**Hand-over after the visit: servo induction motor for press and packaging drives**

The customer builds printing presses and packaging lines. Each driven section needs a servo induction motor that runs from an inverter in a cabinet. They will take 3,000 a year, and want replacements to bolt and plug straight in at their users' works.

**Work**
- 170 N m continuously at 1,000 rpm (17.8 kW), and the same torque at crawling speed while the web is threaded.
- 400 N m for short accelerations from standstill to 1,000 rpm; top speed 6,000 rpm at reduced torque.
- Belt pull of 3,000 N at the middle of the shaft end; 20,000 h of bearing life at 1,000 rpm.
- Holds 80 N m with the power off.
- Reports the shaft's angle within one turn at switch-on.

**Fit**
- Shaft 132 mm above the bed. M10 foot bolts 216 mm apart across and 400 mm along, the first pair 125 mm behind the flange face.
- Flange FF300: pilot 250 j6, four M16 bolts on a 300 mm circle. Feet and flange are both bolted.
- Shaft end 42 k6 by 110 mm, with a 12 by 8 mm key.
- With plugs fitted, cables aside: at most 1,000 mm behind the flange face, 300 mm wide and 380 mm above the bed.
- At most 185 kg, lifted by one hook.

**Supply**
- 400 V three-phase inverter, 55 A continuous and 120 A for short peaks. It also gives 24 V DC for holding and 8 V DC for the position sensor.
- Existing cables arrive from behind, with an M56 power plug (three phases, earth, two further pairs) and a 12-pole M23 signal plug. A third, with a size 3A plug, brings 400 V three-phase mains for auxiliaries.

**Surroundings and service**
- Halls at up to 40 °C, with paper dust and wash-down: IP65 for everything electrical inside the motor.
- A fitter must be able to change the position sensor with the motor bolted down and the belt on.

## Design

## What the belt and the web ask

At 170 N m, the rotor surface carries 170 / (2π × 0.0745² × 0.35) = 14 kPa of shear; at 400 N m it carries 33 kPa. The first is reasonable only with forced cooling, the second only for short times.

The belt pulls 81.5 mm ahead of the front bearing's middle, and the bearings stand 485 mm apart. The front one carries 3,000 × 566.5 / 485 = 3.5 kN, or about 3.75 kN with its share of the rotor's weight.

## Layout inside a 132 mm shaft height

| Choice | Taken | Alternative | Why it loses |
|---|---|---|---|
| Drive | Direct | 4:1 reducer | The motor would turn at 24,000 rpm for 6,000 at the belt |
| Cooling | Separately driven axial blower | Bare fins | 0.55 m² × 10 W/m²K × 60 K = 330 W; even tripled by fins, far below the estimated 2.8 kW loss |
| | | Fan on the shaft | At 100 rpm it moves a tenth of its air at 1,000 rpm, yet full torque is wanted |
| Blower place | Behind the motor | On top | 119 mm is left under the height limit; blower and socket need about 130 before any duct |
| Encoder place | Own room behind the brake | In the brake's room | It would share the air with a 60 W coil |

From the flange face backward come the front bearing, core (95 to 445 mm), rear bearing, brake, encoder and blower.

## Core, winding and cage

The core is 350 mm long, with a 150 mm bore and a 0.5 mm air gap. Thirty-six slots hold 18 coils of nine turns, six in series to a phase. At 400 V and 50 Hz that puts about 1.1 T in the gap and over 2 T in the 6.7 mm teeth. Current is estimated at 44 to 46 A, and at about 105 A for 400 N m.

The rotor has 33 bars of 105 mm², skewed by one stator slot and cast with their end rings in A380. This alloy fills the long slots well but conducts less than pure aluminium, so it adds heat. That stays open: its loss must be worked out, and pure aluminium used if the heat run fails.

The core is shrunk into the housing with 0.3 mm of interference. With both at 100 °C about 0.1 mm is left, or 2 MPa: 2 × 242,000 mm² × 0.12 × 0.11 m gives over 6,000 N m against 400.

## Moving the heat out

Air enters at the rear grille, passes round the sealed encoder room, runs along the fins under sheet covers and leaves behind the flange. At 350 m³/h, 2.8 kW warms it by about 25 K. The winding's room stays closed. Most fins are 3 mm thick, with gaps of about 7 mm toward the corners, which suits an extrusion; a sand-cast body would need thicker, coarser fins. Paper dust settles between the fins, so a cleaning interval must be set.

## A shaft in two lengths

The shaft is 711 mm long and our lathe takes 500 mm, a limit of the shop and not of the steel. The rear length is therefore shrunk onto a 45 mm spigot under the core. At the least interference, 41 MPa over 7,780 mm² at 0.14 friction holds over 900 N m against 400.

The undercut at the shaft end's shoulder is 41.4 mm across. It sees 24 MPa in bending (165 N m) and 29 MPa in torsion at 400 N m. Where the keyway starts, only 37 mm counts: 24 MPa in bending (120 N m) and 40 MPa in torsion. With notch factors of 3 and 2, √(72² + 3 × 80²) = 156 MPa, under the roughly 200 MPa that C45 bears in fatigue. The key's 3 mm in the pulley carries 19 kN over 68 mm, or 93 MPa.

## Bearings under the belt

A 6211 (about 43 kN) gives (43 / 3.75)³ million turns, or 25,000 h at 1,000 rpm. A 6210, at about 35 kN, would give under 14,000 h. The 6211 is fixed by the bearing cap; the rear 6209 floats against a wave spring, so the shaft can grow. Both have FKM seals and high-temperature grease.

## Brake warm, encoder cool

The spring-applied 80 N m brake lies in the rear shield's cup. A 3.5 mm deck in the air-cooled rear band stands 10.5 mm behind its body, 2.5 mm clear of its screw heads, and carries the encoder and a small feedback board, which turns 8 V into the encoder's 5 V. The encoder's spring coupling takes up the length errors between shaft and deck: 0.2 mm as a rule, 0.5 mm at worst. Heat's share must still be added and the total put to its maker.

## Pieces and processes at 3,000 a year

| Pieces | Material | Process and what it asks |
|---|---|---|
| Housing | Aluminium 6063-T6 | Extruded: one section for fins, feet and rod channels; then broached and milled |
| Front and rear shields | Cast iron | Sand cast with 2.5 mm stock; bearing bore and main spigot turned in one chucking |
| Rear band, shroud, grille, encoder cover, socket block and cap | Aluminium A380 | Die cast: draft and thin, even walls |
| Rotor cage | Aluminium A380 | Die cast through the core |
| Shaft lengths, balance rings | Steel C45 | Turned; shaft seats ground |
| Bearing cap | Steel S235 | Turned |
| Eye and lifting bushes | Steel 11SMnPb30 | Turned |
| Duct covers | Steel DC01, 1.5 mm | Laser cut; upper one bent |
| Socket plate | Aluminium 6061-T6 | Laser cut, milled |
| Rating plate | Aluminium 1050 | Laser cut |
| End laminations | M400-50A | Laser cut; two of each to a motor don't pay for dies |
| Slot liners, separators, wedges | PET laminate and profile, ordered to class 155 | Die cut and formed hot; wedges sawn |
| Gaskets | NBR | Die cut |
| Cable tube | Aluminium 6063-T6 | Sawn |
| Feedback board | FR4 | Placed and soldered |

Bought parts include the stamped core packs, wire, bearings, brake, encoder, blower, connectors, seals and screws.

## Leads and earth

Power leads drop from the top socket through a silicone grommet to the rear end winding. Earth has its own screw on the housing. The brake pair passes the rear shield to a terminal on the deck. The encoder's lead crosses the air path in a sealed tube. The blower has its own socket on the grille's hub.

## Building and servicing it

1. Wind and impregnate the stator; drop it into the hot housing against two pins.
2. Join the shaft, shrink on the cast rotor and balance rings, skim (on a longer lathe, still to be found) and balance.
3. Fit the bearings and front shield, guide the rotor in, then add tie rods and rear shield.
4. Add brake, band, encoder, power socket and covers; bolt on the blower as one unit.

The M8 tie rods get only 15 N m, because the aluminium housing tightens them as it warms. The lower covers come off to reach the foot bolts.

## Check against the brief

- **170 N m at 1,000 rpm and at a crawl:** to be tested in a heat run at 40 °C.
- **400 N m up to 1,000 rpm:** to be tested. Estimates of pull-out there run from 375 to 480 N m, so this is the weakest point. Saturation must be calculated before release, and winding or core changed if it falls short.
- **6,000 rpm:** to be tested.
- **Belt pull and 20,000 h:** met for fatigue at 25,000 h; grease life to be tested.
- **80 N m holding:** not shown; rated at just 80 N m, it needs stronger springs or the maker's word that worn, warm linings hold that.
- **Angle at switch-on:** met, single-turn absolute encoder.
- **Feet, flange, shaft end:** met, to the sizes given.
- **Space:** met; 873 mm behind the flange with the blower socket's latch open, 262 mm over the cover screws, 338 mm high. The 3A plug isn't drawn, but lies across the hub and adds no length.
- **Mass:** met by estimate, 166 kg with plugs. One M10 eye takes 230 kg.
- **Inverter and plugs:** plugs, 24 V and 8 V met; 55 A and 120 A to be tested. The customer must give pin order and encoder signals.
- **IP65:** to be tested. The shaft has no lip seal, only a 0.2 mm gap with two grease-packed grooves and the sealed bearing behind it; if water passes, the cap needs a running seal. The blower motor's protection isn't stated: order it to IP65.
- **Encoder change in place:** access met, as the blower unit and encoder cover come off with four screws each; pulling the encoder off its 1:10 taper is to be tested, and its shaft needs a jacking thread that the model lacks.
- **3,000 a year:** processes chosen for it; not costed.

design.py (build123d, millimetres) builds the pieces and their assembly, and ends with product, the parts list, where each made piece names the folder of its shop programs. Its other words: bodies: what moves as one, the first standing still; joins: how the copies of a body hold; joints: a tree, each at 0 in the pose drawn; cables: drawn only; order: each copy with the way it comes from, and how far; show: about six seconds of the product at work; stands: false if it is held, hung or bolted down; mounted: what a wall, door or bench holds; in_place: wound, tied or threaded where it sits; carries: the load of its use; yearly: how many are made in a year; spec: the ratings, loads, sizes and flows of such a product; drives: what moves each axis; tolerances: datums, sizes and fits that matter, by piece. Part 1 of 3:

FILE: design.py
"""Servo induction motor, frame 130, long stack, with holding brake, encoder and axial blower."""
import functools
import math

from build123d import *

# Stations run along the shaft from the flange face. A piece on the shaft's axis has z along it and y up.
SHAFT_HEIGHT = 132
HALF = 129                      # half the width over the covers
CORNER, CORNER_R = 42, 20       # the cut corners of covers, band and shroud
DIAGONALS = (45, 135, 225, 315)
SQUARE = (0, 90, 180, 270)
PITCH = {3: 0.5, 4: 0.7, 5: 0.8, 6: 1.0, 8: 1.25, 10: 1.5, 16: 2.0}
TAP_DRILL = {3: 2.5, 4: 3.3, 5: 4.2, 6: 5.0, 8: 6.8, 10: 8.5, 16: 14.0}
CLEAR = {3: 3.4, 4: 4.5, 5: 5.5, 6: 6.6, 8: 9.0}
SINK = {4: 9.2, 5: 11.4}        # for ISO 10642 heads
SAND_STOCK, DIE_STOCK, CAST_BLEND = 2.5, 0.5, 4
GASKET, GASKET_GAP = 1.0, 0.8   # sheet, and what the screws leave of it
CORD, RING_GROOVE_W, RING_GROOVE_DEPTH = 2, 2.65, 1.5   # O-rings
FACE_GROOVE_W = 3               # for the O-rings under the encoder cover and the socket block
RELIEF_W, RELIEF_DEPTH = 2, 0.3
EDGE_BREAK, FLANGE_BREAK = 0.3, 1       # on cut edges that a hand meets

# Front shield: IEC 60072 flange FF300
FLANGE_HALF, FLANGE_CORNER, FLANGE_CORNER_R, FLANGE_T, FLANGE_DRAFT = 130, 24, 10, 16, 1.5
PILOT_R, PILOT_H, RECESS_R = 125, 5, 115
MOUNT_R, MOUNT_D = 150, 18
SPOT_D, SPOT_Z = 36, FLANGE_T - 1.5     # seats for M16 hex heads with ISO 7089 washers, and room for a ring spanner
BARREL_R, BARREL_IN_R = 119, 104
WEB_Z = (12, 20)
CAP_SEAT_Z, FRONT_HUB_R, FRONT_HUB_END = 11, 68, 43
FRONT_RIBS, FRONT_RIB_T, FRONT_RIB_END = 6, 7, 32
FLANK_RIB_AT, FLANK_RIB_T, FLANK_RIB_R = 7.5, 6, 126    # on either side of each tie boss
SPIGOT_R, SPIGOT_L, SPIGOT_FIT = 111, 10, 0.07          # both shields are a light press in the housing
SPIGOT_GROOVE = 4               # from the shoulder
TIE_R, TIE_BOSS_R, TIE_ROD_L = 121, 7.5, 575
TIE_DEPTH, TIE_THREAD, TIE_DRILL = 16, 20, 24
DOWEL_R, DOWEL_D, DOWEL_L, DOWEL_PLAY = 117.5, 6, 24, 0.1       # underneath, one to a shield: it clocks it before the spigot grips, and backs the tie rods' friction
DOWEL_BOSS_R = 5.5

# Bearings: bore, outside, width (DIN 625)
FRONT_BEARING, FRONT_BEARING_X = (55, 100, 21), 16
REAR_BEARING, REAR_BEARING_X = (45, 85, 19), 502
FRONT_SHOULDER_R = 45.5
WAVE_H, WAVE_T = 3.5, 0.8
CAP_R, CAP_X, CAP_T, CAP_BORE_R = 72, 6, 4.6, 27.6              # it stands 0.4 off its seat, so it clamps the bearing
GREASE_GROOVES, GREASE_GROOVE_W, GREASE_GROOVE_DEPTH = (1.2, 3.8), 1.5, 2      # packed with grease, they seal the gap round the shaft
CAP_GROOVE = 1.7                # for its O-ring, from the shoulder
CAP_SCREW_R, CAP_SCREW_AT = 60, (30, 150, 270)

# Housing
HOUSING_X, HOUSING_L = 48, 535
HOUSING_END = HOUSING_X + HOUSING_L
BORE_R, TUBE_R = 110, 117
COUNTERBORE_L, BORE_LEAD = SPIGOT_L + 1, 0.8
PAD, PAD_HALF = 121, 28         # the flats on top and under the side strips
RIB_AT, RIB_W = 45, 9           # the ribs that take the cover screws
RIB_THREAD = (10.5, 13.5)       # tapped and drilled depth
FIN_T, FIN_TIP_R, FIN_LIMIT = 3, 135, 126
FINS_AT = (34.3, 57, 67, 77)
CORNER_FIN_AT, CORNER_FIN_T, CORNER_FIN_TIP = 90, 4, 112
STRIP_TIP, STRIP_RIB_AT, STRIP_RIB_W, STRIP_PITCH = 128.5, 25.5, 5, 7.5
FOOT_T, FOOT_IN, FOOT_X = 8, 55.5, 65
FOOT_HOLES_X, FOOT_SPAN, FOOT_HOLE_D = (125, 525), 216, 12      # IEC 132 feet
FOOT_NOTCH_Y = CORNER_FIN_AT + CORNER_FIN_T / 2 + 1
BOLT_ROOM, BOLT_ROOM_AT = (44, 26, 9), (95, 84)         # the fins are cut back over each foot hole, for bolt and socket, behind the lower covers
LIFT_X, EYE_TURN = 286, -15
BUSH_D, BUSH_COLLAR, BUSH_THREAD, BUSH_PITCH, BUSH_L = 21, 9, 16, 1.5, 10
EYE_BUSH_D = 26                 # bears the whole collar of a DIN 580 M10 eye
PIN_Y, PIN_D, PIN_L, PIN_FIT = 14, 8, 16, 0.03          # the core stops on two pins, as a broached seat has no shoulder
WINDOW_X, WINDOW_D, WINDOW_RING = 484, 44, 47   # the opening in the socket plate and its seal
LEADS_X, LEADS_D, LEADS_WALL, EARTH_X = 491, 26, 12, 469.5      # the leads' hole and the earth screw, both inside that seal

# Duct covers
SHEET = 1.5
COVER_X, COVER_EDGE = 96, 30
COVER_L = HOUSING_END - COVER_X - 0.3
COVER_SCREWS_X = (121, 339, 557)
LOWER_COVER_H = SHAFT_HEIGHT - FOOT_T - COVER_EDGE - 0.5
LABEL_X, LABEL = 154, (76, 38, 0.8)

# Power socket
PLATE_X, PLATE_HALF, PLATE_T = 375, 71, 8
PLATE_L = HOUSING_END - PLATE_X - 0.3
PLATE_SCREWS_X = (399, 559)
BLOCK_X, BLOCK_HALF, BLOCK_H, BLOCK_WALL, BLOCK_DRAFT = 480, 34, 73, 3.5, 0.9
BLOCK_FLANGE = (-34, 42, 50, 5)         # front, rear, half width, thickness
BLOCK_SCREWS = [(x, y) for x in (-24, 28) for y in (-42, 42)]
BLOCK_RING = (-32.5, 34.5, 34, 7)       # the middle line of its O-ring: front, rear, half width, corner radius
BROW_X, BROW_Z = 53, 33         # the block's top juts out round the neck: how far, and from what height
SPLIT_MID, SPLIT_ANGLE = (7.5, 41.6), 38        # the middle and the slope of the joint
PORT_Z, NECK_END, NECK_R = 45, 61, 27.5
PORT_R, PORT_PITCH, PORT_THREAD = 22.5, 1.5, 18         # M45 x 1.5, for the socket
LID_SCREW_Y, LID_FLUTE_R, LID_BAND_T, LID_H, LID_WASHER_T = 29, 3.2, 6.5, 37, 0.4
LID_GASKET, LID_GAP = 2.0, 1.5  # sheet of 50 Shore A between two cast faces, and what 0.7 N m on the screws leaves of it
# The cap's rows: height over the joint, front and rear end along it, half width
LID_BAND = [(0, -51, 51, 34.3), (1.5, -50.9, 50.9, 34.2), (LID_BAND_T, -47, 45.5, 34)]
LID_HOOD = [(LID_BAND_T, -44, 44, 27.4), (LID_H, -18, 1, 25.2)]
LID_ROOM = [(0, -45.5, 46.5, 24), (LID_H - 3, -16.5, 0, 22)]
BLOCK_Z = SHAFT_HEIGHT + HALF

# Stator: six poles, 36 slots, single-layer chain winding
CORE_X, CORE_L, LAMINATION = 95, 350, 0.5
CORE_END = CORE_X + CORE_L
STATOR_FIT = 0.3                # shrunk on at 170 C; 0.1 of it is left with the housing at 100 C, and holds over 6000 N m
STATOR_R, END_SHEET_R = BORE_R + STATOR_FIT / 2, BORE_R - 0.1   # the end sheets lead the core in
STATOR_BORE_R, AIR_GAP = 75, 0.5
SLOTS, SLOT_MOUTH, SLOT_LIP_R, SLOT_END_AT, SLOT_END_R = 36, 3, 76.3, 91.4, 4.6
SLOT_LEAN = 180 / SLOTS         # the teeth have parallel flanks
LINER_T, LINER_CUFF, LINER_PLAY = 0.3, 4, 0.02
LINER_FROM = SLOT_LIP_R + LINER_PLAY
WEDGE_T, WEDGE_H = 0.6, 3.2     # a channel, whose legs lap the liner's from within
COIL_SPAN, OVERHANG = 5 * 360 / SLOTS, 50
END_TURN_BANDS, END_TURN_HALVES = ((78, 87.5), (89, 98.5)), (6, 9, 9, 6)
SEPARATOR_FROM, SEPARATOR_W = 15.5, 21  # between the two bands, where the phases cross
LACING_FROM, LACING_W, LACING_T = 21, 12, 0.2
STAR_D, STAR_L, STAR_TURN = 12, 18, -40 # the star point's sleeve lies aslant on a coil's nose, between the two ends of its wire

# Rotor: 33 bars, skewed by one stator slot
ROTOR_R = STATOR_BORE_R - AIR_GAP
BARS, SKEW = 33, 360 / SLOTS
BAR = [(52, 1.65), (71, 3.3), (73.6, 1)]    # radius, half width; the slots are closed
END_RING = (51, 74, 18, 6)      # inside, outside, length, wall
SEAT_D, SEAT_FIT, END_SHEET_PLAY = 65, 0.09, 0.3
BALANCE_R, BALANCE_T, BALANCE_HOLE_R, BALANCE_HOLES = 49.5, 20, 41.5, 12      # M8 weights correct up to 1000 g mm in each plane
FRONT_WEIGHTS_AT, REAR_WEIGHT_AT = (240, 270, 300), 90  # these offset the whole key; each rotor gets what the balancing machine asks for

# Shaft end to DIN 748, key to DIN 6885, centre thread to DIN 332
END_D, END_L, END_THREAD, END_DRILL = 42, 110, 36, 45
KEY, KEY_X, KEYWAY_DEPTH = (12, 8, 80), -55, 5
END_FIT, BEARING_FIT, HUB_FIT = 0.01, 0.01, 0.02        # within k6, k5 and n6
KEYWAY_W = KEY[0] - 0.04        # the middle of P9
COLLAR_R, COLLAR_L, FRONT_NECK_R = 37, 8, 33
# The shaft is too long for the lathe: under the core, the rear length is shrunk onto a ground spigot of the drive length, up to its shoulder
JOINT_X, JOINT_D, JOINT_L, JOINT_FIT = 330, 45, 60, 0.05        # at its slackest it holds 900 N m
JOINT_RELIEF_W, VENT_D = 5, 3                    # the run-out at the socket's floor, and the hole that lets its air out
SEAT_END, REAR_NECK_R = 469, 28
HUB_X, HUB_L, HUB_BORE, TAIL_X, TAIL_R, SHAFT_END = 533, 30, 35, 570, 15, 601
HUB_KEY, HUB_KEYWAY_DEPTH = (10, 8, 25), 5
TAPER = (9.25, 7.5, 17.5)       # the encoder's 1:10 taper, ground to a plug gauge: mouth, floor, depth
TAPER_THREAD, TAPER_DRILL = 31, 36
CLIPS = {55: (52, 2, 2.15), 45: (42.5, 1.75, 1.85), 35: (33, 1.5, 1.6)}      # DIN 471: groove, thickness, groove width

# Rear shield, a cup that holds the brake
REAR_FLANGE_T, CUP_R, CUP_BORE_R, CUP_FLOOR_T, REAR_HUB_R = 12, 97, 86.5, 12, 54
REGISTER_R, REGISTER_L, REGISTER_GROOVE, REGISTER_PLAY = 92, 8, 2.5, 0.1
PASSAGE_R = 30
LEAD_HOLE_X, LEAD_HOLE_D, LEAD_HOLE_AT = 556, 12, 168           # for the brake's pair
LEAD_HOLE_R, LEAD_HOLE_WALL = 94.8, 8.7
BRAKE_X, BRAKE_R, BRAKE_L = 535, 82.5, 69
BRAKE_END = BRAKE_X + BRAKE_L
BRAKE_SCREW_R, BRAKE_SCREW_AT = 72.5, (30, 150, 270)
BRAKE_PLATE, BRAKE_DISC, BRAKE_ARMATURE, BRAKE_GAP = 3, 12, 10, 0.3
BRAKE_SPRING_R, BRAKE_SPRINGS, BRAKE_POCKET = 38.5, 6, 24
BRAKE_SPRING_D, BRAKE_WIRE, BRAKE_SPRING_PLAY = 13, 2.5, 0.4    # 6.5 active coils, ends ground, free length 30.8
BRAKE_COIL = (47, 64, 30)

# Encoder and feedback board. They stand on a deck in the air-cooled band, which shuts them off from the brake's heat
DECK_X, DECK_T, DECK_BORE_R = 614.5, 3.5, 33
DECK_SEAT_X, DECK_BOSS_D = 624, 8.2     # all bosses are faced in one cut
DECK_HOLE_R = 79                # for the brake's leads
ENCODER_X, ENCODER_R, ENCODER_L, ENCODER_SCREW_X = 610, 28, 38, 625
COUPLING_T, COUPLING_GAP, COUPLING_LEG_R, COUPLING_LEG_W, COUPLING_FOOT_R = 0.3, 3, 30, 16, 43
COUPLING_SCREWS = [(x, y) for x in (-39, 39) for y in (-5, 5)]
TERMINAL_AT, TERMINAL_POLE, TERMINAL_WEB, TERMINAL_H = (-56, 19), 5.7, 6.5, 12
BOARD, BOARD_Y, BOARD_CORNER = (76, 42, 1.6), 54, 2
BOARD_HOLES = [(x, y) for x in (-33, 33) for y in (-15, 15)]
BOARD_PLUGS = {"socket": (12, 15), "encoder": (0, -15)}

# Rear band
BAND_L, BAND_WALL, BAND_GAP = 69, 3.5, 0.3      # it seats on the rear shield alone, clear of the housing
BAND_END = HOUSING_END + BAND_L
BAND_SCREW_R, BAND_THREAD = 104, 15
STRUT_AT, STRUT_T, LUG_T = 8.5, 3, 6
DOME_SCREW_R, DOME_FLANGE_T, DOME_H, DOME_WALL = 101, 5, 26, 2.5
DOME_RING = 183.5                               # inside the groove for the encoder cover's O-ring
SHROUD_SCREW_R, SHROUD_THREAD = 147, (15.5, 18.5)
SIGNAL_X, SIGNAL_Y, SIGNAL_FLANGE, SIGNAL_PITCH, SIGNAL_SEAT = 631, 59, 35, 28, 128.4
TUBE_D, TUBE_WALL, TUBE_L, TUBE_MITRE, TUBE_HOLE_D = 16, 1.5, 62, 40, 16.25

# Shroud and grille
SHROUD_L, SHROUD_FLANGE_T, SHROUD_WALL = 134, 6, 3.5
SHROUD_ROWS = [(SHROUD_FLANGE_T, HALF, 115), (SHROUD_L, 127.8, 127.5)]   # station, half width, corner radius
RIDGE_HALF = 60                 # the flat ridge; the shroud bolts on four ways round and stands ridge down
GUSSET_AT, GUSSET_T, GUSSET_R, GUSSET_L = 9.5, 3, 147, 48
GRILLE_X = BAND_END + SHROUD_L
RIM_R, RIM_IN_R, RIM_H, SKIRT_R, SKIRT_L = 129.5, 119, 7, 124.1, 18
GRILLE_HUB_R, GRILLE_H, GRILLE_DEPTH, GRILLE_WALL = 45, 39, 13, 3.5
GRILLE_RINGS = (58, 71, 84, 97, 109)
SPOKES_AT = (30, 90, 150, 210, 270, 330)
RIM_SCREW_AT, RIM_SCREW_Z, RIM_HEAD_R = (30, 150, 210, 330), -10, 4.5
RIM_BOSS_R, RIM_BOSS_W = 116, 11
BLOWER_SCREW_R, BLOWER_SCREW_AT, BLOWER_THREAD = 40, (90, 210, 330), (8.5, 10)
BLOWER_X = GRILLE_X + GRILLE_H - GRILLE_DEPTH - GASKET_GAP      # the back of the blower motor's flange
BLOWER_PILOT_R, BLOWER_PILOT_H = 35.75, 3                       # centres it between the hub's three bosses
BLOWER_FLANGE_T, BLOWER_CAN_R, BLOWER_L = 4, 36, 76
IMPELLER_X, IMPELLER_R, BLADES = 745, 121, 5
IMPELLER_DISC, IMPELLER_SCREW_R = 3, 22

# Blower socket, size 3A: it stands on the hub, mouth toward the axis. y runs along it from its screws, z out of the hub.
FAN_SOCKET_TURN, FAN_SOCKET_OFF, FAN_SOCKET_SCREW, FAN_SOCKET_HOLE = -30, 26, 15, 14
FAN_SOCKET_SEAL, FAN_SOCKET_FOOT = 1.2, 3.7     # tops of the seal and of the flange
FAN_SOCKET_W, FAN_SOCKET_Z, FAN_SOCKET_Y = 24, 17, (-14, 26)
INSERT_W, INSERT_L, INSERT_SUNK = 21, 6, 8
LATCH_PIVOT, LATCH_STUD_R, LATCH_T = (20, FAN_SOCKET_Z), 2, 1


def polar(r, degrees):
    return r * math.cos(math.radians(degrees)), r * math.sin(math.radians(degrees))


def ring_of(r, angles, z=0):
    return [(*polar(r, a), z) for a in angles]


def lean(length, degrees):
    return length * math.tan(math.radians(degrees))


def facing(point, way):
    """A place whose z points out of the work along way."""
    return Location(Plane(origin=point, z_dir=way))


def outline(points, plane=Plane.XY, radius=0):
    """A polygon with all corners rounded, or those whose point has a third number, the radius."""
    with BuildSketch(plane) as sketch:
        Polygon(*[point[:2] for point in points], align=None)
        if radius:
            fillet(sketch.vertices(), radius)
        for x, y, blend in [point for point in points if len(point) == 3]:
            fillet(sketch.vertices().sort_by_distance((x, y))[0], blend)
    return sketch.sketch


def section(points, radius=0):
    """Half a section, as (radius, z), to revolve about z."""
    return outline(points, Plane.XZ, radius)


def band_section(r0, r1, z0, z1):
    return section([(r0, z0), (r1, z0), (r1, z1), (r0, z1)])


def octagon(half, corner, radius, z=0):
    side = half - corner
    points = [(half, side), (side, half), (-side, half), (-half, side), (-half, -side), (-side, -half), (side, -half), (half, -side)]
    return outline(points, Plane.XY.offset(z), radius)


def rounded_box(length, width, radius, z=0, at=(0, 0)):
    with BuildSketch(Plane.XY.offset(z)) as sketch:
        with Locations(at):
            RectangleRounded(length, width, radius)
    return sketch.sketch


def tapped_hole(d, depth, drilled):
    """A thread of that depth in a drilled hole with its point, from z = 0 downward."""
    core = TAP_DRILL[d] / 2
    with BuildPart() as hole:
        revolve(section([(0, 0), (d / 2, 0), (d / 2, -depth), (core, -depth), (core, -drilled), (0, -drilled - lean(core, 31))]), Axis.Z)
    return hole.part


def reamed_hole(d, depth):
    """A blind hole of that depth with its drill's point, from z = 0 downward."""
    with BuildPart() as hole:
        revolve(section([(0, 0), (d / 2, 0), (d / 2, -depth), (0, -depth - lean(d / 2, 31))]), Axis.Z)
    return hole.part


def shield_spigot(shoulder, way, bore=SPIGOT_R, length=SPIGOT_L, groove=SPIGOT_GROOVE, fit=SPIGOT_FIT, lead=1):
    """A spigot with its O-ring groove and lead-in, from the shoulder to the tip."""
    r, root = bore + fit / 2, bore - RING_GROOVE_DEPTH
    steps = [(r, 0), (r, groove), (root, groove), (root, groove + RING_GROOVE_W), (r, groove + RING_GROOVE_W), (r, length - lead), (r - lead, length)]
    return [(radius, shoulder + way * z) for radius, z in steps]


# ---------------------------------------------------------------- shields

DOWEL_AT = (0, -DOWEL_R)
FRONT_BORE_R, FRONT_BORE_END = FRONT_BEARING[1] / 2 + 0.005, FRONT_BEARING_X + FRONT_BEARING[2]
FLANGE_FACE = [(RECESS_R, WEB_Z[0]), (RECESS_R, 0.5 - PILOT_H), (RECESS_R + 0.5, -PILOT_H), (PILOT_R - 1, -PILOT_H), (PILOT_R, 1 - PILOT_H), (PILOT_R, 0)]
FRONT_BORE = [(FRONT_BORE_R + 1, CAP_SEAT_Z), (FRONT_BORE_R, CAP_SEAT_Z + 1), (FRONT_BORE_R, FRONT_BORE_END), (FRONT_SHOULDER_R, FRONT_BORE_END), (FRONT_SHOULDER_R, FRONT_HUB_END + 1)]


def dowel_boss():
    with BuildSketch() as boss:
        with Locations((0, 2 - DOWEL_R)):
            SlotCenterToCenter(4, 2 * DOWEL_BOSS_R + 1.5, rotation=90)
    return boss.sketch


def flange_outline(z):
    """The flange at that station; it is drafted from its back."""
    draft = lean(FLANGE_T - z, FLANGE_DRAFT)
    return octagon(FLANGE_HALF - draft, FLANGE_CORNER - draft * (2 - math.sqrt(2)), FLANGE_CORNER_R - draft, z)


@functools.cache
def front_shield_casting():
    """Parted at the back of the flange, with stock on the faces that are turned."""
    s, tip = SAND_STOCK, HOUSING_X + SPIGOT_L + SAND_STOCK
    with BuildPart() as casting:
        extrude(flange_outline(FLANGE_T), -(FLANGE_T + s), taper=FLANGE_DRAFT)
        revolve(band_section(0, BARREL_R - 3, -s, FLANGE_T), Axis.Z, mode=Mode.SUBTRACT)
        revolve(section([
            (FRONT_SHOULDER_R - s, FLANGE_T), (FRONT_SHOULDER_R - s + 0.4, CAP_SEAT_Z - s), (CAP_R + 1, CAP_SEAT_Z - s), (CAP_R + 4, WEB_Z[0]),
            (RECESS_R - s - 2, WEB_Z[0]), (RECESS_R - s, WEB_Z[0] - 2), (RECESS_R - s + 0.7, -PILOT_H - s), (PILOT_R + s - 0.3, -PILOT_H - s),
            (PILOT_R + s, -s), (PILOT_R + s, FLANGE_T), (BARREL_R, FLANGE_T, CAST_BLEND),
            (BARREL_R - 0.8, HOUSING_X + s), (SPIGOT_R + s + 0.3, HOUSING_X + s), (SPIGOT_R + s, tip), (BARREL_IN_R, tip),
            (BARREL_IN_R - 1.5, WEB_Z[1], CAST_BLEND), (FRONT_HUB_R, WEB_Z[1], CAST_BLEND), (FRONT_HUB_R - 0.8, FRONT_HUB_END, CAST_BLEND), (FRONT_SHOULDER_R - s + 1, FRONT_HUB_END)]), Axis.Z)
        with BuildSketch(Plane.XY.offset(FLANGE_T)):
            with PolarLocations(TIE_R - TIE_BOSS_R / 2, 4, DIAGONALS[0]):
                SlotCenterToCenter(TIE_BOSS_R, 2 * TIE_BOSS_R + 1.5)
            for way in (1, -1):
                with PolarLocations(FLANK_RIB_R - 7, 4, DIAGONALS[0] + way * FLANK_RIB_AT):
                    RectangleRounded(14, FLANK_RIB_T + 1, 2)
            add(dowel_boss())
        extrude(amount=HOUSING_X + s - FLANGE_T, taper=1.2)
        with BuildSketch(Plane.XY.offset(WEB_Z[1])):
            with PolarLocations((FRONT_HUB_R + BARREL_IN_R) / 2, FRONT_RIBS):
                Rectangle(BARREL_IN_R - FRONT_HUB_R + 8, FRONT_RIB_T)
        extrude(amount=FRONT_RIB_END - WEB_Z[1], taper=3)
    return casting.part


def make_front_shield():
    far, tip = 2 * FLANGE_HALF, HOUSING_X + SPIGOT_L
    with BuildPart() as shield:
        add(front_shield_casting())
        revolve(section([(0, -20), (0, FRONT_HUB_END + 1), *FRONT_BORE[::-1], (CAP_R + 6, CAP_SEAT_Z), (CAP_R + 6, WEB_Z[0]), *FLANGE_FACE, (far, 0), (far, -20)]), Axis.Z, mode=Mode.SUBTRACT)
        revolve(section([(far, HOUSING_X), *shield_spigot(HOUSING_X, 1), (BARREL_IN_R - 5, tip), (BARREL_IN_R - 5, tip + 9), (far, tip + 9)]), Axis.Z, mode=Mode.SUBTRACT)
        with Locations(*ring_of(MOUNT_R, DIAGONALS)):
            Hole(MOUNT_D / 2)
        face = shield.faces().filter_by(Plane.XY).filter_by_position(Axis.Z, -0.1, 0.1).sort_by(SortBy.AREA)[-1]
        chamfer(face.edges().filter_by(lambda edge: edge.length < math.pi * PILOT_R), FLANGE_BREAK)
        with Locations(*ring_of(MOUNT_R, DIAGONALS, SPOT_Z)):
            Cylinder(SPOT_D / 2, HOUSING_X, align=(Align.CENTER, Align.CENTER, Align.MIN), mode=Mode.SUBTRACT)
            CounterSinkHole(MOUNT_D / 2, MOUNT_D / 2 + EDGE_BREAK, 1, counter_sink_angle=90)
        with Locations((*DOWEL_AT, HOUSING_X)):
            add(reamed_hole(DOWEL_D, DOWEL_L / 2 + 2), mode=Mode.SUBTRACT)
        with Locations(*ring_of(TIE_R, DIAGONALS, HOUSING_X)):
            add(tapped_hole(8, TIE_THREAD, TIE_DRILL), mode=Mode.SUBTRACT)
        with Locations(*[facing(p, (0, 0, -1)) for p in ring_of(CAP_SCREW_R, CAP_SCREW_AT, CAP_SEAT_Z)]):
            add(tapped_hole(5, 14, 17), mode=Mode.SUBTRACT)
    return shield.part


CAP_L = FRONT_BEARING_X - CAP_X
CAP_SPIGOT = shield_spigot(CAP_T, 1, FRONT_BEARING[1] / 2, CAP_L - CAP_T, CAP_GROOVE, fit=-0.1, lead=0.5)
CAP_OUTSIDE = [*CAP_SPIGOT[::-1], (CAP_R, CAP_T), (CAP_R, 0.8), (CAP_R - 0.8, 0)]
CAP_INSIDE = [(FRONT_SHOULDER_R, CAP_L), (FRONT_SHOULDER_R, CAP_L - 3.5), (CAP_BORE_R, CAP_L - 3.5), (CAP_BORE_R, 0)]


def make_bearing_cap():
    with BuildPart() as cap:
        revolve(section([*CAP_OUTSIDE, *CAP_INSIDE[::-1]]), Axis.Z)
        for z in GREASE_GROOVES:
            revolve(band_section(0, CAP_BORE_R + GREASE_GROOVE_DEPTH, z, z + GREASE_GROOVE_W), Axis.Z, mode=Mode.SUBTRACT)
        with Locations(*[facing(p, (0, 0, -1)) for p in ring_of(CAP_SCREW_R, CAP_SCREW_AT)]):
            CounterSinkHole(CLEAR[5] / 2, SINK[5] / 2, counter_sink_angle=90)
    return cap.part


# The rear shield's origin is the face that seats on the housing.
CUP_FLOOR = BRAKE_X - HOUSING_END
REAR_HUB_END = REAR_BEARING_X - 2 - HOUSING_END
REAR_BORE_R, REAR_BORE_END = REAR_BEARING[1] / 2 + 0.01, REAR_BEARING_X + REAR_BEARING[2] + WAVE_H - HOUSING_END
REAR_BORE = [(REAR_BORE_R + 1, REAR_HUB_END), (REAR_BORE_R, REAR_HUB_END + 1), (REAR_BORE_R, REAR_BORE_END), (PASSAGE_R, REAR_BORE_END), (PASSAGE_R, CUP_FLOOR)]
REGISTER_END = REAR_FLANGE_T + REGISTER_L
REGISTER = shield_spigot(REAR_FLANGE_T, 1, REGISTER_R, REGISTER_L, REGISTER_GROOVE, fit=-REGISTER_PLAY)
CUP_ROOM = [(PASSAGE_R - SAND_STOCK - 0.5, REAR_BORE_END - SAND_STOCK), (PASSAGE_R - SAND_STOCK, CUP_FLOOR + SAND_STOCK),
            (CUP_BORE_R - 3.5, CUP_FLOOR + SAND_STOCK, 2.5), (CUP_BORE_R - 2, REGISTER_END + SAND_STOCK)]


@functools.cache
def rear_shield_casting():
    """Parted at the back of the flange, with stock on the faces that are turned."""
    s, back = SAND_STOCK, CUP_FLOOR - CUP_FLOOR_T
    with BuildPart() as casting:
        revolve(section([
            *CUP_ROOM, (REGISTER_R + s, REGISTER_END + s), (REGISTER_R + s + 0.3, REAR_FLANGE_T + s, 2.5), (TUBE_R, REAR_FLANGE_T + s), (TUBE_R - 0.4, -s),
            (SPIGOT_R + s + 0.3, -s), (SPIGOT_R + s, -SPIGOT_L - s), (CUP_R - 2, -SPIGOT_L - s, CAST_BLEND),
            (CUP_R - 3.3, back, CAST_BLEND), (REAR_HUB_R + 0.8, back, CAST_BLEND), (REAR_HUB_R, REAR_HUB_END - s),
            (REAR_BORE_R - s, REAR_HUB_END - s), (REAR_BORE_R - s - 1, REAR_BORE_END - s, CAST_BLEND)]), Axis.Z)
        with BuildSketch(Plane.XY.offset(REAR_FLANGE_T + s)):
            with PolarLocations(TIE_R - 8, 4, DIAGONALS[0]):
                SlotCenterToCenter(16, 18)
            add(dowel_boss())
        extrude(amount=-(REAR_FLANGE_T + 2 * s), taper=1.2)
    return casting.part


def make_rear_shield():
    far = 2 * HALF
    with BuildPart() as shield:
        add(rear_shield_casting())
        revolve(section([(0, REAR_HUB_END - 9), (REAR_HUB_R + 3, REAR_HUB_END - 9), (REAR_HUB_R + 3, REAR_HUB_END), *REAR_BORE, (CUP_BORE_R, CUP_FLOOR), (CUP_BORE_R, REGISTER_END),
                         *REGISTER[::-1], (far, REAR_FLANGE_T), (far, REGISTER_END + 9), (0, REGISTER_END + 9)]), Axis.Z, mode=Mode.SUBTRACT)
        revolve(section([(far, 0), *shield_spigot(0, -1), (CUP_R + 4, -SPIGOT_L), (CUP_R + 4, -SPIGOT_L - 9), (far, -SPIGOT_L - 9)]), Axis.Z, mode=Mode.SUBTRACT)
        with Locations(*ring_of(TIE_R, DIAGONALS)):
            Hole(CLEAR[8] / 2)
        with Locations(DOWEL_AT):
            Hole(DOWEL_D / 2)
        with Locations(*ring_of(BRAKE_SCREW_R, BRAKE_SCREW_AT, CUP_FLOOR)):
            Hole(4, CUP_FLOOR_T + 2)
        with Locations(*ring_of(BAND_SCREW_R, SQUARE, REAR_FLANGE_T)):
            add(tapped_hole(6, BAND_THREAD, BAND_THREAD + 3), mode=Mode.SUBTRACT)
        with Locations(facing((*polar(CUP_R, LEAD_HOLE_AT), LEAD_HOLE_X - HOUSING_END), (*polar(1, LEAD_HOLE_AT), 0))):
            Hole(LEAD_HOLE_D / 2, 16)
    return shield.part


# ---------------------------------------------------------------- housing and covers

STOP_PINS = [(CORE_END + PIN_D / 2, way * PIN_Y) for way in (1, -1)]


def fin_tip(at):
    return min(FIN_LIMIT, round(math.sqrt(FIN_TIP_R ** 2 - at ** 2)))


@functools.cache
def housing_section(bore=BORE_R, foot_stock=0.0):
    """The extruded section. A fin is (offset from the middle, thickness, tip), standing on one of the four sides."""
    every_side = [(RIB_AT, RIB_W, HALF - SHEET), *[(at, FIN_T, fin_tip(at)) for at in FINS_AT]]
    top = [*every_side, (STRIP_RIB_AT + 1, FIN_T, FIN_LIMIT)]
    side = [*every_side, (STRIP_RIB_AT, STRIP_RIB_W, STRIP_TIP), *[(k * STRIP_PITCH, FIN_T, STRIP_TIP) for k in range(3)]]
    under = [(0, 2 * DOWEL_BOSS_R, DOWEL_R + DOWEL_BOSS_R), (STRIP_RIB_AT + 1, FIN_T, FIN_LIMIT), (FINS_AT[0] + 2, FIN_T, FIN_LIMIT), (RIB_AT + 1, FIN_T, FIN_LIMIT), (FOOT_IN + 3, 6, FIN_LIMIT + 2),
             (FINS_AT[2] + 1, FIN_T, fin_tip(FINS_AT[2])), (FINS_AT[3] + 1, FIN_T, fin_tip(FINS_AT[3]))]
    root = polar(TIE_R, DIAGONALS[0])[0]
    with BuildSketch() as profile:
        Circle(TUBE_R)
        for turn, fins in zip(SQUARE, (side, top, side, under)):
            with Locations(Rot(0, 0, turn)):
                Rectangle(PAD, 2 * PAD_HALF, align=(Align.MIN, Align.CENTER))
                for at, thick, tip in fins:
                    with Locations(*{(0, at), (0, -at)}):
                        RectangleRounded(tip, thick, 1, align=(Align.MIN, Align.CENTER))
                with Locations((root, CORNER_FIN_AT), (root, -CORNER_FIN_AT)):
                    RectangleRounded((FIN_LIMIT + 2 if fins is under else CORNER_FIN_TIP) - root, CORNER_FIN_T, 1, align=(Align.MIN, Align.CENTER))
        with PolarLocations(TIE_R - TIE_BOSS_R, 4, DIAGONALS[0]):
            SlotCenterToCenter(2 * TIE_BOSS_R, 2 * TIE_BOSS_R)
        with Locations(*[(way * (HALF + FOOT_IN) / 2, FOOT_T - SHAFT_HEIGHT) for way in (1, -1)]):
            Rectangle(HALF - FOOT_IN, FOOT_T + foot_stock, align=(Align.CENTER, Align.MAX))
        Circle(bore, mode=Mode.SUBTRACT)
        with PolarLocations(TIE_R, 4, DIAGONALS[0]):
            Circle(CLEAR[8] / 2, mode=Mode.SUBTRACT)
    return profile.sketch


def housing_nose():
    """The section at the front end, where the feet are cut back."""
    with BuildSketch() as nose:
        add(housing_section())
        with Locations(*[(way * (FOOT_NOTCH_Y + 20), 1 + FOOT_T - SHAFT_HEIGHT) for way in (1, -1)]):
            Rectangle(40, FOOT_T + 2, align=(Align.CENTER, Align.MAX), mode=Mode.SUBTRACT)
    return nose.sketch


def make_housing():
    """Its origin is the face that seats on the front shield."""
    def top(x, y=0):
        return facing((y, PAD, x - HOUSING_X), (0, 1, 0))

    bushes = [top(LIFT_X), *[facing((way * PAD, 0, LIFT_X - HOUSING_X), (way, 0, 0)) for way in (1, -1)]]
    with BuildPart() as housing:
        extrude(housing_nose(), FOOT_X - HOUSING_X)
        chamfer(housing.faces().sort_by(Axis.Z)[0].outer_wire().edges(), EDGE_BREAK)
        extrude(Pos(0, 0, FOOT_X - HOUSING_X) * housing_section(), HOUSING_END - FOOT_X)
        for end, way in ((0, 1), (HOUSING_L, -1)):
            mouth = [(0, 0), (SPIGOT_R + 1, 0), (SPIGOT_R, 1), (SPIGOT_R, COUNTERBORE_L), (BORE_R + BORE_LEAD, COUNTERBORE_L), (BORE_R - 1, COUNTERBORE_L + BORE_LEAD + 1), (0, COUNTERBORE_L + BORE_LEAD + 1)]
            revolve(section([(r, end + way * z) for r, z in mouth]), Axis.Z, mode=Mode.SUBTRACT)
            with Locations(facing((*DOWEL_AT, end), (0, 0, -way))):
                add(reamed_hole(DOWEL_D + DOWEL_PLAY, DOWEL_L / 2 + 2), mode=Mode.SUBTRACT)
        with Locations((0, PAD, PLATE_X - 1 - HOUSING_X)):
            Box(2 * PLATE_HALF, PLATE_T, HOUSING_L, align=(Align.CENTER, Align.MIN, Align.MIN), mode=Mode.SUBTRACT)
        for way in (1, -1):
            with BuildSketch(Plane(origin=(way * BOLT_ROOM_AT[0], -BOLT_ROOM_AT[1], -HOUSING_X), x_dir=(0, 0, 1), z_dir=(way, 0, 0))):
                with Locations(*[(x, 0) for x in FOOT_HOLES_X]):
                    RectangleRounded(*BOLT_ROOM)
            extrude(amount=HALF - BOLT_ROOM_AT[0], mode=Mode.SUBTRACT)
        with Locations(*bushes):
            Cylinder(BUSH_D / 2 + 0.5, BUSH_COLLAR, align=(Align.CENTER, Align.CENTER, Align.MIN), mode=Mode.SUBTRACT)
            Hole(BUSH_THREAD / 2, 15)
        with Locations(top(LEADS_X)):
            Hole(LEADS_D / 2, 15)
        with Locations(top(EARTH_X)):
            Hole(3, 15)
        with BuildSketch(Plane(top(WINDOW_X))):
            Circle(WINDOW_RING / 2 + RING_GROOVE_W)
            Circle(WINDOW_RING / 2, mode=Mode.SUBTRACT)
        extrude(amount=-RING_GROOVE_DEPTH, mode=Mode.SUBTRACT)
        with Locations(*[top(x, y) for x, y in STOP_PINS]):
            Hole((PIN_D - PIN_FIT) / 2, 15)
        with Locations(*[top(x, y) for x in PLATE_SCREWS_X for y in (RIB_AT, -RIB_AT)]):
            add(tapped_hole(4, *RIB_THREAD), mode=Mode.SUBTRACT)
        with Locations(*[facing((way * (HALF - SHEET), y, x - HOUSING_X), (way, 0, 0)) for way in (1, -1) for y in (RIB_AT, -RIB_AT) for x in COVER_SCREWS_X]):
            add(tapped_hole(4, *RIB_THREAD), mode=Mode.SUBTRACT)
        with Locations(*[facing((way * FOOT_SPAN / 2, -SHAFT_HEIGHT, x - HOUSING_X), (0, -1, 0)) for way in (1, -1) for x in FOOT_HOLES_X]):
            Hole(FOOT_HOLE_D / 2, FOOT_T + 1)
    return housing.part


COVER_NOTCH = (PLATE_X - 0.5 - COVER_X, PLATE_HALF + 0.5)       # where it starts, half width
COVER_BUSH_D = EYE_BUSH_D + 2


def make_upper_cover():
    with BuildPart() as cover:
        extrude(octagon(HALF, CORNER, CORNER_R), COVER_L)
        extrude(octagon(HALF - SHEET, CORNER - SHEET * (2 - math.sqrt(2)), CORNER_R - SHEET), COVER_L, mode=Mode.SUBTRACT)
        split(bisect_by=Plane(origin=(0, COVER_EDGE, 0), z_dir=(0, 1, 0)))
        with Locations((0, HALF, COVER_NOTCH[0])):
            Box(2 * COVER_NOTCH[1], 4 * SHEET, COVER_L, align=(Align.CENTER, Align.CENTER, Align.MIN), mode=Mode.SUBTRACT)
        with Locations(facing((0, HALF, LIFT_X - COVER_X), (0, 1, 0))):
            Hole(COVER_BUSH_D / 2, 2 * SHEET)
        cut_faces = cover.faces().filter_by(lambda face: face.area < 2 * SHEET * COVER_L)
        chamfer([edge for face in cut_faces for edge in face.edges() if edge.length > 2 * SHEET], EDGE_BREAK)
        with Locations(*[facing((HALF, RIB_AT, x - COVER_X), (1, 0, 0)) for x in COVER_SCREWS_X]):
            Hole(CLEAR[4] / 2)
    return cover.part


def lower_cover_flat():
    """x runs along the motor from the cover's middle, y up from its top edge; it serves both sides."""
    with BuildSketch() as flat:
        RectangleRounded(COVER_L, LOWER_COVER_H, 1, align=(Align.CENTER, Align.MAX))
        with Locations(*[(x - COVER_X - COVER_L / 2, COVER_EDGE - RIB_AT) for x in COVER_SCREWS_X]):
            Circle(CLEAR[4] / 2, mode=Mode.SUBTRACT)
    return flat.sketch


def make_lower_cover():
    with BuildPart() as cover:
        extrude(lower_cover_flat(), SHEET)
        chamfer([edge for face in cover.faces().filter_by(Plane.XY) for edge in face.outer_wire().edges()], EDGE_BREAK)
    return cover.part


def make_rating_plate():
    with BuildPart() as plate:
        extrude(rounded_box(*LABEL[:2], 2), LABEL[2])
    return plate.part


BUSH_RELIEF = (BUSH_THREAD / 2 - 1.1, 2.5)      # radius, width


def threaded_bush(d):
    r, thread = d / 2, BUSH_THREAD / 2
    with BuildPart() as bush:
        revolve(section([(0, BUSH_COLLAR), (r - 0.5, BUSH_COLLAR), (r, BUSH_COLLAR - 0.5), (r, 0), (BUSH_RELIEF[0], 0), (BUSH_RELIEF[0], -BUSH_RELIEF[1]),
                         (thread, -BUSH_RELIEF[1]), (thread, 1 - BUSH_L), (thread - 1, -BUSH_L), (0, -BUSH_L)]), Axis.Z)
        Hole(5)
    return bush.part


def make_lifting_bush():
    return threaded_bush(BUSH_D)


def make_eye_bush():
    return threaded_bush(EYE_BUSH_D)


# ---------------------------------------------------------------- stator and rotor

def slot_half(r, inset=0.0):
    """Half the width of a stator slot at that radius."""
    return (SLOT_END_R - inset) / math.cos(math.radians(SLOT_LEAN)) - lean(SLOT_END_AT - r, SLOT_LEAN)


def slot_room(start, inset=0.0):
    """A stator slot along x, from that radius to its round end."""
    end = SLOT_END_R - inset
    x, y = polar(end, 90 + SLOT_LEAN)
    with BuildSketch() as room:
        with BuildLine():
            Polyline((SLOT_END_AT + x, y), (start, slot_half(start, inset)), (start, -slot_half(start, inset)), (SLOT_END_AT + x, -y))
            ThreePointArc((SLOT_END_AT + x, -y), (SLOT_END_AT + end, 0), (SLOT_END_AT + x, y))
        make_face()
    return room.sketch


@functools.cache
def stator_slot():
    with BuildSketch() as slot:
        add(slot_room(SLOT_LIP_R))
        with Locations((SLOT_LIP_R, 0)):
            Rectangle(6, SLOT_MOUTH)
    return slot.sketch


@functools.cache
def stator_sheet(radius):
    with BuildSketch() as sheet:
        Circle(radius)
        Circle(STATOR_BORE_R, mode=Mode.SUBTRACT)
        with PolarLocations(0, SLOTS, SLOT_LEAN):
            add(stator_slot(), mode=Mode.SUBTRACT)
    return sheet.sketch


def make_stator_lamination():
    with BuildPart() as lamination:
        extrude(stator_sheet(END_SHEET_R), LAMINATION)
    return lamination.part


def make_stator_pack():
    """698 interlocked sheets, drawn as one"""
    with BuildPart() as pack:
        extrude(stator_sheet(STATOR_R), CORE_L - 2 * LAMINATION)
    return pack.part


def make_slot_liner():
    with BuildPart() as liner:
        with BuildSketch():
            add(slot_room(LINER_FROM, LINER_PLAY))
            add(slot_room(LINER_FROM - 1, LINER_PLAY + LINER_T), mode=Mode.SUBTRACT)
        extrude(amount=CORE_L + 2 * LINER_CUFF)
    return liner.part


LINED = 2 * LINER_PLAY + LINER_T        # from the iron to what lies in the liner


def wedge_face(depth, end):
    """The wedge's outside, or what lies that far within it."""
    start, inset, blend = LINER_FROM + depth, LINED + depth, 1.5 * WEDGE_T - depth
    return outline([(start, slot_half(start, inset), blend), (start, -slot_half(start, inset), blend), (end, -slot_half(end, inset)), (end, slot_half(end, inset))])


def make_slot_wedge():
    with BuildPart() as wedge:
        with BuildSketch():
            add(wedge_face(0, LINER_FROM + WEDGE_H))
            add(wedge_face(WEDGE_T, LINER_FROM + 2 * WEDGE_H), mode=Mode.SUBTRACT)
        extrude(amount=CORE_L + 2 * LINER_CUFF)
    return wedge.part


SEPARATOR_R, LACING_R = (math.hypot(band[1], END_TURN_HALVES[-1]) for band in END_TURN_BANDS)
SEPARATOR_ARC = 359


def make_phase_separator():
    with BuildPart() as separator:
        revolve(band_section(SEPARATOR_R, SEPARATOR_R + LINER_T, 0, SEPARATOR_W), Axis.Z, SEPARATOR_ARC)
    return separator.part


def bundle(radii, halves, angle, z):
    """An eight-sided section through a coil's wires."""
    points = [(r, -w) for r, w in zip(radii, halves)] + [(r, w) for r, w in zip(radii, halves)][::-1]
    return outline(points, Plane(origin=(0, 0, z), x_dir=(*polar(1, angle), 0), z_dir=(0, 0, 1)))

def make_coil():
    """Two sides in their slots; the end turns cross their neighbours in an inner and an outer band. Its origin is the core's middle."""
    face, flank = CORE_L / 2, (LINER_FROM + WEDGE_H + 2, SLOT_END_AT - 0.4)
    in_slot = ((LINER_FROM + WEDGE_T + LINER_PLAY, *flank, SLOT_END_AT + 3.6), (1.4, *(slot_half(r, LINED) for r in flank), 2.1))
    with BuildPart() as coil:
        for way, (r0, r1) in zip((1, -1), END_TURN_BANDS):
            band, start = (r0, (r0 + r1) / 2 - 0.5, (r0 + r1) / 2 + 0.5, r1), way * COIL_SPAN / 2
            rows = [(*in_slot, start, face + 6), (band, (4.5, 6.5, 6.5, 4.5), start, face + 15), (band, END_TURN_HALVES, 0.8 * start, face + 22),
                    (band, END_TURN_HALVES, 0.4 * start, face + 32), (band, END_TURN_HALVES, 0, face + OVERHANG - 8)]
            loft([bundle(r, w, a, -z) for r, w, a, z in rows[::-1]] + [bundle(*row) for row in rows], ruled=True)
        r0, r1 = END_TURN_BANDS[0][0] - 0.3, END_TURN_BANDS[1][1] + 0.3
        for way in (1, -1):
            with BuildSketch(Plane(origin=(r0, 0, way * (face + OVERHANG - 6.5)), x_dir=(0, 1, 0), z_dir=(1, 0, 0))):
                RectangleRounded(19, 13, 5)
            extrude(amount=r1 - r0)
    return coil.part


def bar_section(angle, z):
    points = [(r, -w) for r, w in BAR] + BAR[::-1]
    return outline(points, Plane(origin=(0, 0, z), x_dir=(*polar(1, angle), 0), z_dir=(0, 0, 1)))


@functools.cache
def skewed_bar():
    """One rotor slot from end sheet to end sheet."""
    with BuildPart() as bar:
        loft([bar_section(0, 0), bar_section(0, LAMINATION), bar_section(SKEW, CORE_L - LAMINATION), bar_section(SKEW, CORE_L)], ruled=True)
    return bar.part


def make_rotor_lamination():
    with BuildPart() as lamination:
        with BuildSketch():
            Circle(ROTOR_R)
            Circle((SEAT_D + END_SHEET_PLAY) / 2, mode=Mode.SUBTRACT)
            with PolarLocations(0, BARS):
                add(bar_section(0, 0), mode=Mode.SUBTRACT)
        extrude(amount=LAMINATION)
    return lamination.part


@functools.cache
def rotor_core(start=0.0):
    with BuildPart() as core:
        revolve(band_section(SEAT_D / 2, ROTOR_R, start, CORE_L - start), Axis.Z)
        with PolarLocations(0, BARS):
            add(skewed_bar(), mode=Mode.SUBTRACT)
    return core.part


def make_rotor_pack():
    """698 interlocked sheets, drawn as one, and at the size to which the rotor is skimmed on its journals before it is balanced"""
    with BuildPart() as pack:
        add(rotor_core(LAMINATION))
    return pack.part


def end_ring_section(face, way):
    """Cored out between two rims, which also stir the air."""
    inside, outside, length, wall = END_RING
    points = [(inside, 0), (outside, 0), (outside - 0.8, length), (outside - wall + 1, length), (outside - wall, wall, 1.5),
              (inside + wall, wall, 1.5), (inside + wall - 1, length), (inside + 0.8, length)]
    return section([(r, face + way * z, *blend) for r, z, *blend in points])


@functools.cache
def make_cage():
    with BuildPart() as cage:
        revolve(end_ring_section(0, -1), Axis.Z)
        revolve(end_ring_section(CORE_L, 1), Axis.Z)
        with PolarLocations(0, BARS):
            add(skewed_bar())
    return cage.part


def make_balance_ring():
    """The tapped holes take set screws as balancing weights."""
    with BuildPart() as ring:
        revolve(band_section(SEAT_D / 2, BALANCE_R, 0, BALANCE_T), Axis.Z)
        chamfer(ring.edges().filter_by(GeomType.CIRCLE), 0.8)
        with PolarLocations(BALANCE_HOLE_R, BALANCE_HOLES):
            Hole(4)
    return ring.part


SEAT_R = (SEAT_D + SEAT_FIT) / 2
COLLAR_END = CORE_X - BALANCE_T
END_R, FRONT_SEAT_R, REAR_SEAT_R = (END_D + END_FIT) / 2, (FRONT_BEARING[0] + BEARING_FIT) / 2, (REAR_BEARING[0] + BEARING_FIT) / 2
SHOULDER_R = FRONT_BEARING[0] / 2 - 0.1
# The drive shaft's origin is its shoulder, in the flange's face.
DRIVE_END = [(END_R - 1, -END_L), (END_R, 1 - END_L), (END_R, 0), (SHOULDER_R - 1, 0), (SHOULDER_R, 1), (SHOULDER_R, FRONT_BEARING_X - 2), (FRONT_SEAT_R, FRONT_BEARING_X - 1),
             (FRONT_SEAT_R, FRONT_BORE_END), (FRONT_NECK_R, FRONT_BORE_END), (FRONT_NECK_R, COLLAR_END - COLLAR_L - 4), (COLLAR_R, COLLAR_END - COLLAR_L)]
JOINT_R, JOINT_END = (JOINT_D + JOINT_FIT) / 2, JOINT_X + JOINT_L
CORE_SEAT = [(JOINT_R - 0.8, JOINT_END), (JOINT_R, JOINT_END - 3), (JOINT_R, JOINT_X), (SEAT_R - 0.8, JOINT_X), (SEAT_R, JOINT_X - 3), (SEAT_R, COLLAR_END), (COLLAR_R, COLLAR_END)]
# Grooves: root radius, from, to
DRIVE_GROOVES = [(END_R - RELIEF_DEPTH, -RELIEF_W, 0), (CLIPS[55][0] / 2, FRONT_BEARING_X - CLIPS[55][2], FRONT_BEARING_X), (FRONT_SEAT_R - RELIEF_DEPTH, FRONT_BORE_END - RELIEF_W, FRONT_BORE_END)]
SEAT_RELIEFS = [(JOINT_R - RELIEF_DEPTH, JOINT_X, JOINT_X + RELIEF_W), (SEAT_R - RELIEF_DEPTH, COLLAR_END, COLLAR_END + RELIEF_W)]
CENTRE_D, JOINT_CENTRE = 20, 6          # centre holes: across in the shaft end, deep in the spigot


def keyway(key, z, floor):
    with BuildSketch(Plane(origin=(0, floor, z), x_dir=(0, 0, 1), z_dir=(0, 1, 0))) as slot:
        SlotOverall(key[2], key[0])
    return slot.sketch


def make_drive_shaft():
    with BuildPart() as shaft:
        revolve(section([(0, -END_L), *DRIVE_END, *CORE_SEAT[::-1], (lean(JOINT_CENTRE, 30), JOINT_END), (0, JOINT_END - JOINT_CENTRE)]), Axis.Z)
        for root, start, end in DRIVE_GROOVES + SEAT_RELIEFS:
            revolve(band_section(root, COLLAR_R, start, end), Axis.Z, mode=Mode.SUBTRACT)
        extrude(keyway((KEYWAY_W, *KEY[1:]), KEY_X, END_D / 2 - KEYWAY_DEPTH), KEY[1], mode=Mode.SUBTRACT)
        with Locations(facing((0, 0, -END_L), (0, 0, -1))):
            add(tapped_hole(16, END_THREAD, END_DRILL), mode=Mode.SUBTRACT)
            CounterSinkHole(TAP_DRILL[16] / 2, CENTRE_D / 2, 10, counter_sink_angle=60)
    return shaft.part


def from_joint(points):
    return [(r, *(x - JOINT_X for x in stations)) for r, *stations in points]


# The rear shaft's origin is the face that seats on the drive shaft's shoulder.
HUB_SEAT_R, REAR_CLIP_X = (HUB_BORE + HUB_FIT) / 2, REAR_BEARING_X + REAR_BEARING[2]
SOCKET_L, VENT_Z = JOINT_L + JOINT_RELIEF_W, JOINT_L + JOINT_RELIEF_W / 2
JOINT_RIM = [(SEAT_R - 0.8, 0), (SEAT_R, 0.8)]
JOINT_SOCKET = [(JOINT_D / 2 + 1, 0), (JOINT_D / 2, 1), (JOINT_D / 2, SOCKET_L)]
SOCKET_RELIEF = (JOINT_D / 2 + RELIEF_DEPTH, JOINT_L, SOCKET_L)
TAIL = from_joint([(TAIL_R - 1, SHAFT_END), (TAIL_R, SHAFT_END - 1), (TAIL_R, TAIL_X), (HUB_SEAT_R - 1, TAIL_X), (HUB_SEAT_R, TAIL_X - 1), (HUB_SEAT_R, HUB_X),
                   (REAR_SEAT_R - 1, HUB_X), (REAR_SEAT_R, HUB_X - 3), (REAR_SEAT_R, REAR_BEARING_X), (REAR_NECK_R - 1, REAR_BEARING_X), (REAR_NECK_R, REAR_BEARING_X - 1),
                   (REAR_NECK_R, SEAT_END + 4), (SEAT_R - 0.8, SEAT_END), (SEAT_R, SEAT_END - 3)])
TAIL_GROOVES = from_joint([(CLIPS[35][0] / 2, HUB_X + HUB_L, HUB_X + HUB_L + CLIPS[35][2]), (HUB_SEAT_R - RELIEF_DEPTH, HUB_X, HUB_X + RELIEF_W),
                           (CLIPS[45][0] / 2, REAR_CLIP_X, REAR_CLIP_X + CLIPS[45][2]), (REAR_SEAT_R - RELIEF_DEPTH, REAR_BEARING_X, REAR_BEARING_X + RELIEF_W)])
TAPER_BORE = from_joint([(TAPER[0] / 2, SHAFT_END), (TAPER[1] / 2, SHAFT_END - TAPER[2])])
HUB_KEY_X = HUB_X + HUB_L / 2 + 0.5


def make_rear_shaft():
    with BuildPart() as shaft:
        revolve(section([(0, SOCKET_L), *JOINT_SOCKET[::-1], *JOINT_RIM, *TAIL[::-1], *TAPER_BORE, (0, TAPER_BORE[1][1])]), Axis.Z)
        revolve(band_section(0, *SOCKET_RELIEF), Axis.Z, mode=Mode.SUBTRACT)
        with Locations(facing((0, SEAT_R, VENT_Z), (0, 1, 0))):
            Hole(VENT_D / 2, SEAT_R)
        for root, start, end in TAIL_GROOVES:
            revolve(band_section(root, SEAT_R, start, end), Axis.Z, mode=Mode.SUBTRACT)
        extrude(keyway(HUB_KEY, HUB_KEY_X - JOINT_X, HUB_BORE / 2 - HUB_KEYWAY_DEPTH), HUB_KEY[1], mode=Mode.SUBTRACT)
        with Locations((0, 0, SHAFT_END - JOINT_X)):
            add(tapped_hole(5, TAPER_THREAD, TAPER_DRILL), mode=Mode.SUBTRACT)
    return shaft.part


# ---------------------------------------------------------------- encoder room

def make_feedback_board():
    with BuildPart() as board:
        extrude(rounded_box(*BOARD[:2], BOARD_CORNER), BOARD[2])
        with Locations(*BOARD_HOLES):
            Hole(1.6)
    return board.part


RING_IN_R, RING_R = REGISTER_R - DIE_STOCK, REGISTER_R + 3      # the band's inner ring where it meets the shield
BAND_BORE = [(REGISTER_R + 0.6, REAR_FLANGE_T), (REGISTER_R, REAR_FLANGE_T + 1), (REGISTER_R, REGISTER_END + 1)]
DECK_Z, DECK_SEAT_Z = DECK_X - HOUSING_END, DECK_SEAT_X - HOUSING_END
DECK_BORE = [(DECK_BORE_R, DECK_Z + DECK_T), (DECK_BORE_R + 0.2, DECK_Z)]
BOARD_SCREWS = [(x, BOARD_Y + y) for x, y in BOARD_HOLES]
DECK_THREADS = [*COUPLING_SCREWS, *BOARD_SCREWS, TERMINAL_AT]
SIGNAL_Z = SIGNAL_X - HOUSING_END
SIGNAL_SCREWS = [(SIGNAL_Y + a * SIGNAL_PITCH / 2, SIGNAL_Z + b * SIGNAL_PITCH / 2) for a in (1, -1) for b in (1, -1)]


@functools.cache
def rear_band_casting():
    """The outer wall and the room over the deck draw toward the blower, the rest toward the housing. Stock on both ends and on the deck's bosses."""
    s, top, seat = DIE_STOCK, BAND_L + DIE_STOCK, REAR_FLANGE_T - DIE_STOCK
    inner, bevel = HALF + 0.3 - BAND_WALL, CORNER - BAND_WALL * (2 - math.sqrt(2))
    rear = Plane.XY.offset(top)
    with BuildPart() as casting:
        extrude(octagon(HALF + 0.3, CORNER, CORNER_R, -s), top + s, taper=0.6)
        extrude(octagon(inner, bevel, CORNER_R - BAND_WALL, -s), top + s, taper=1, mode=Mode.SUBTRACT)
        revolve(section([(RING_IN_R, seat), (RING_R, seat), (RING_R + 1, top), (RING_IN_R - 1, top), (RING_IN_R - 1.6, DECK_Z + DECK_T, 2), *DECK_BORE, (RING_IN_R - 0.4, DECK_Z, 2)]), Axis.Z)
        with BuildSketch(Plane.XY.offset(DECK_Z + DECK_T)):
            with Locations(*BOARD_SCREWS):
                Circle(DECK_BOSS_D / 2)
            with Locations(TERMINAL_AT, *[(x, 0) for x, y in COUPLING_SCREWS if y > 0]):
                SlotCenterToCenter(2 * COUPLING_SCREWS[1][1], DECK_BOSS_D, rotation=90)
        extrude(amount=DECK_SEAT_Z + s - DECK_Z - DECK_T, taper=3)
        span = inner + 1.5 - REGISTER_R
        with BuildSketch(rear):
            with PolarLocations(REGISTER_R + 0.5 + span / 2, 4):
                with Locations((0, STRUT_AT), (0, -STRUT_AT)):
                    Rectangle(span, STRUT_T + 1.6)
        extrude(amount=seat - top, taper=0.9)
        with BuildSketch(rear):
            with PolarLocations(BAND_SCREW_R - 1.5, 4):
                Rectangle(19, 2 * STRUT_AT)
        extrude(amount=-LUG_T - s, taper=3)
        with BuildSketch(rear):
            with PolarLocations(DOME_SCREW_R - 2, 4, DIAGONALS[0]):
                SlotCenterToCenter(4, 10)
            with PolarLocations(SHROUD_SCREW_R - 1, 4, DIAGONALS[0]):
                RectangleRounded(10.6, 12, 4)
        extrude(amount=-13, taper=2)
        with BuildSketch(rear):
            with Locations((SIGNAL_Y, inner - 1)):
                RectangleRounded(SIGNAL_FLANGE + 2, 6, 1.5)
        extrude(amount=SIGNAL_Z - SIGNAL_FLANGE / 2 - 1 - top, taper=1)
    return casting.part
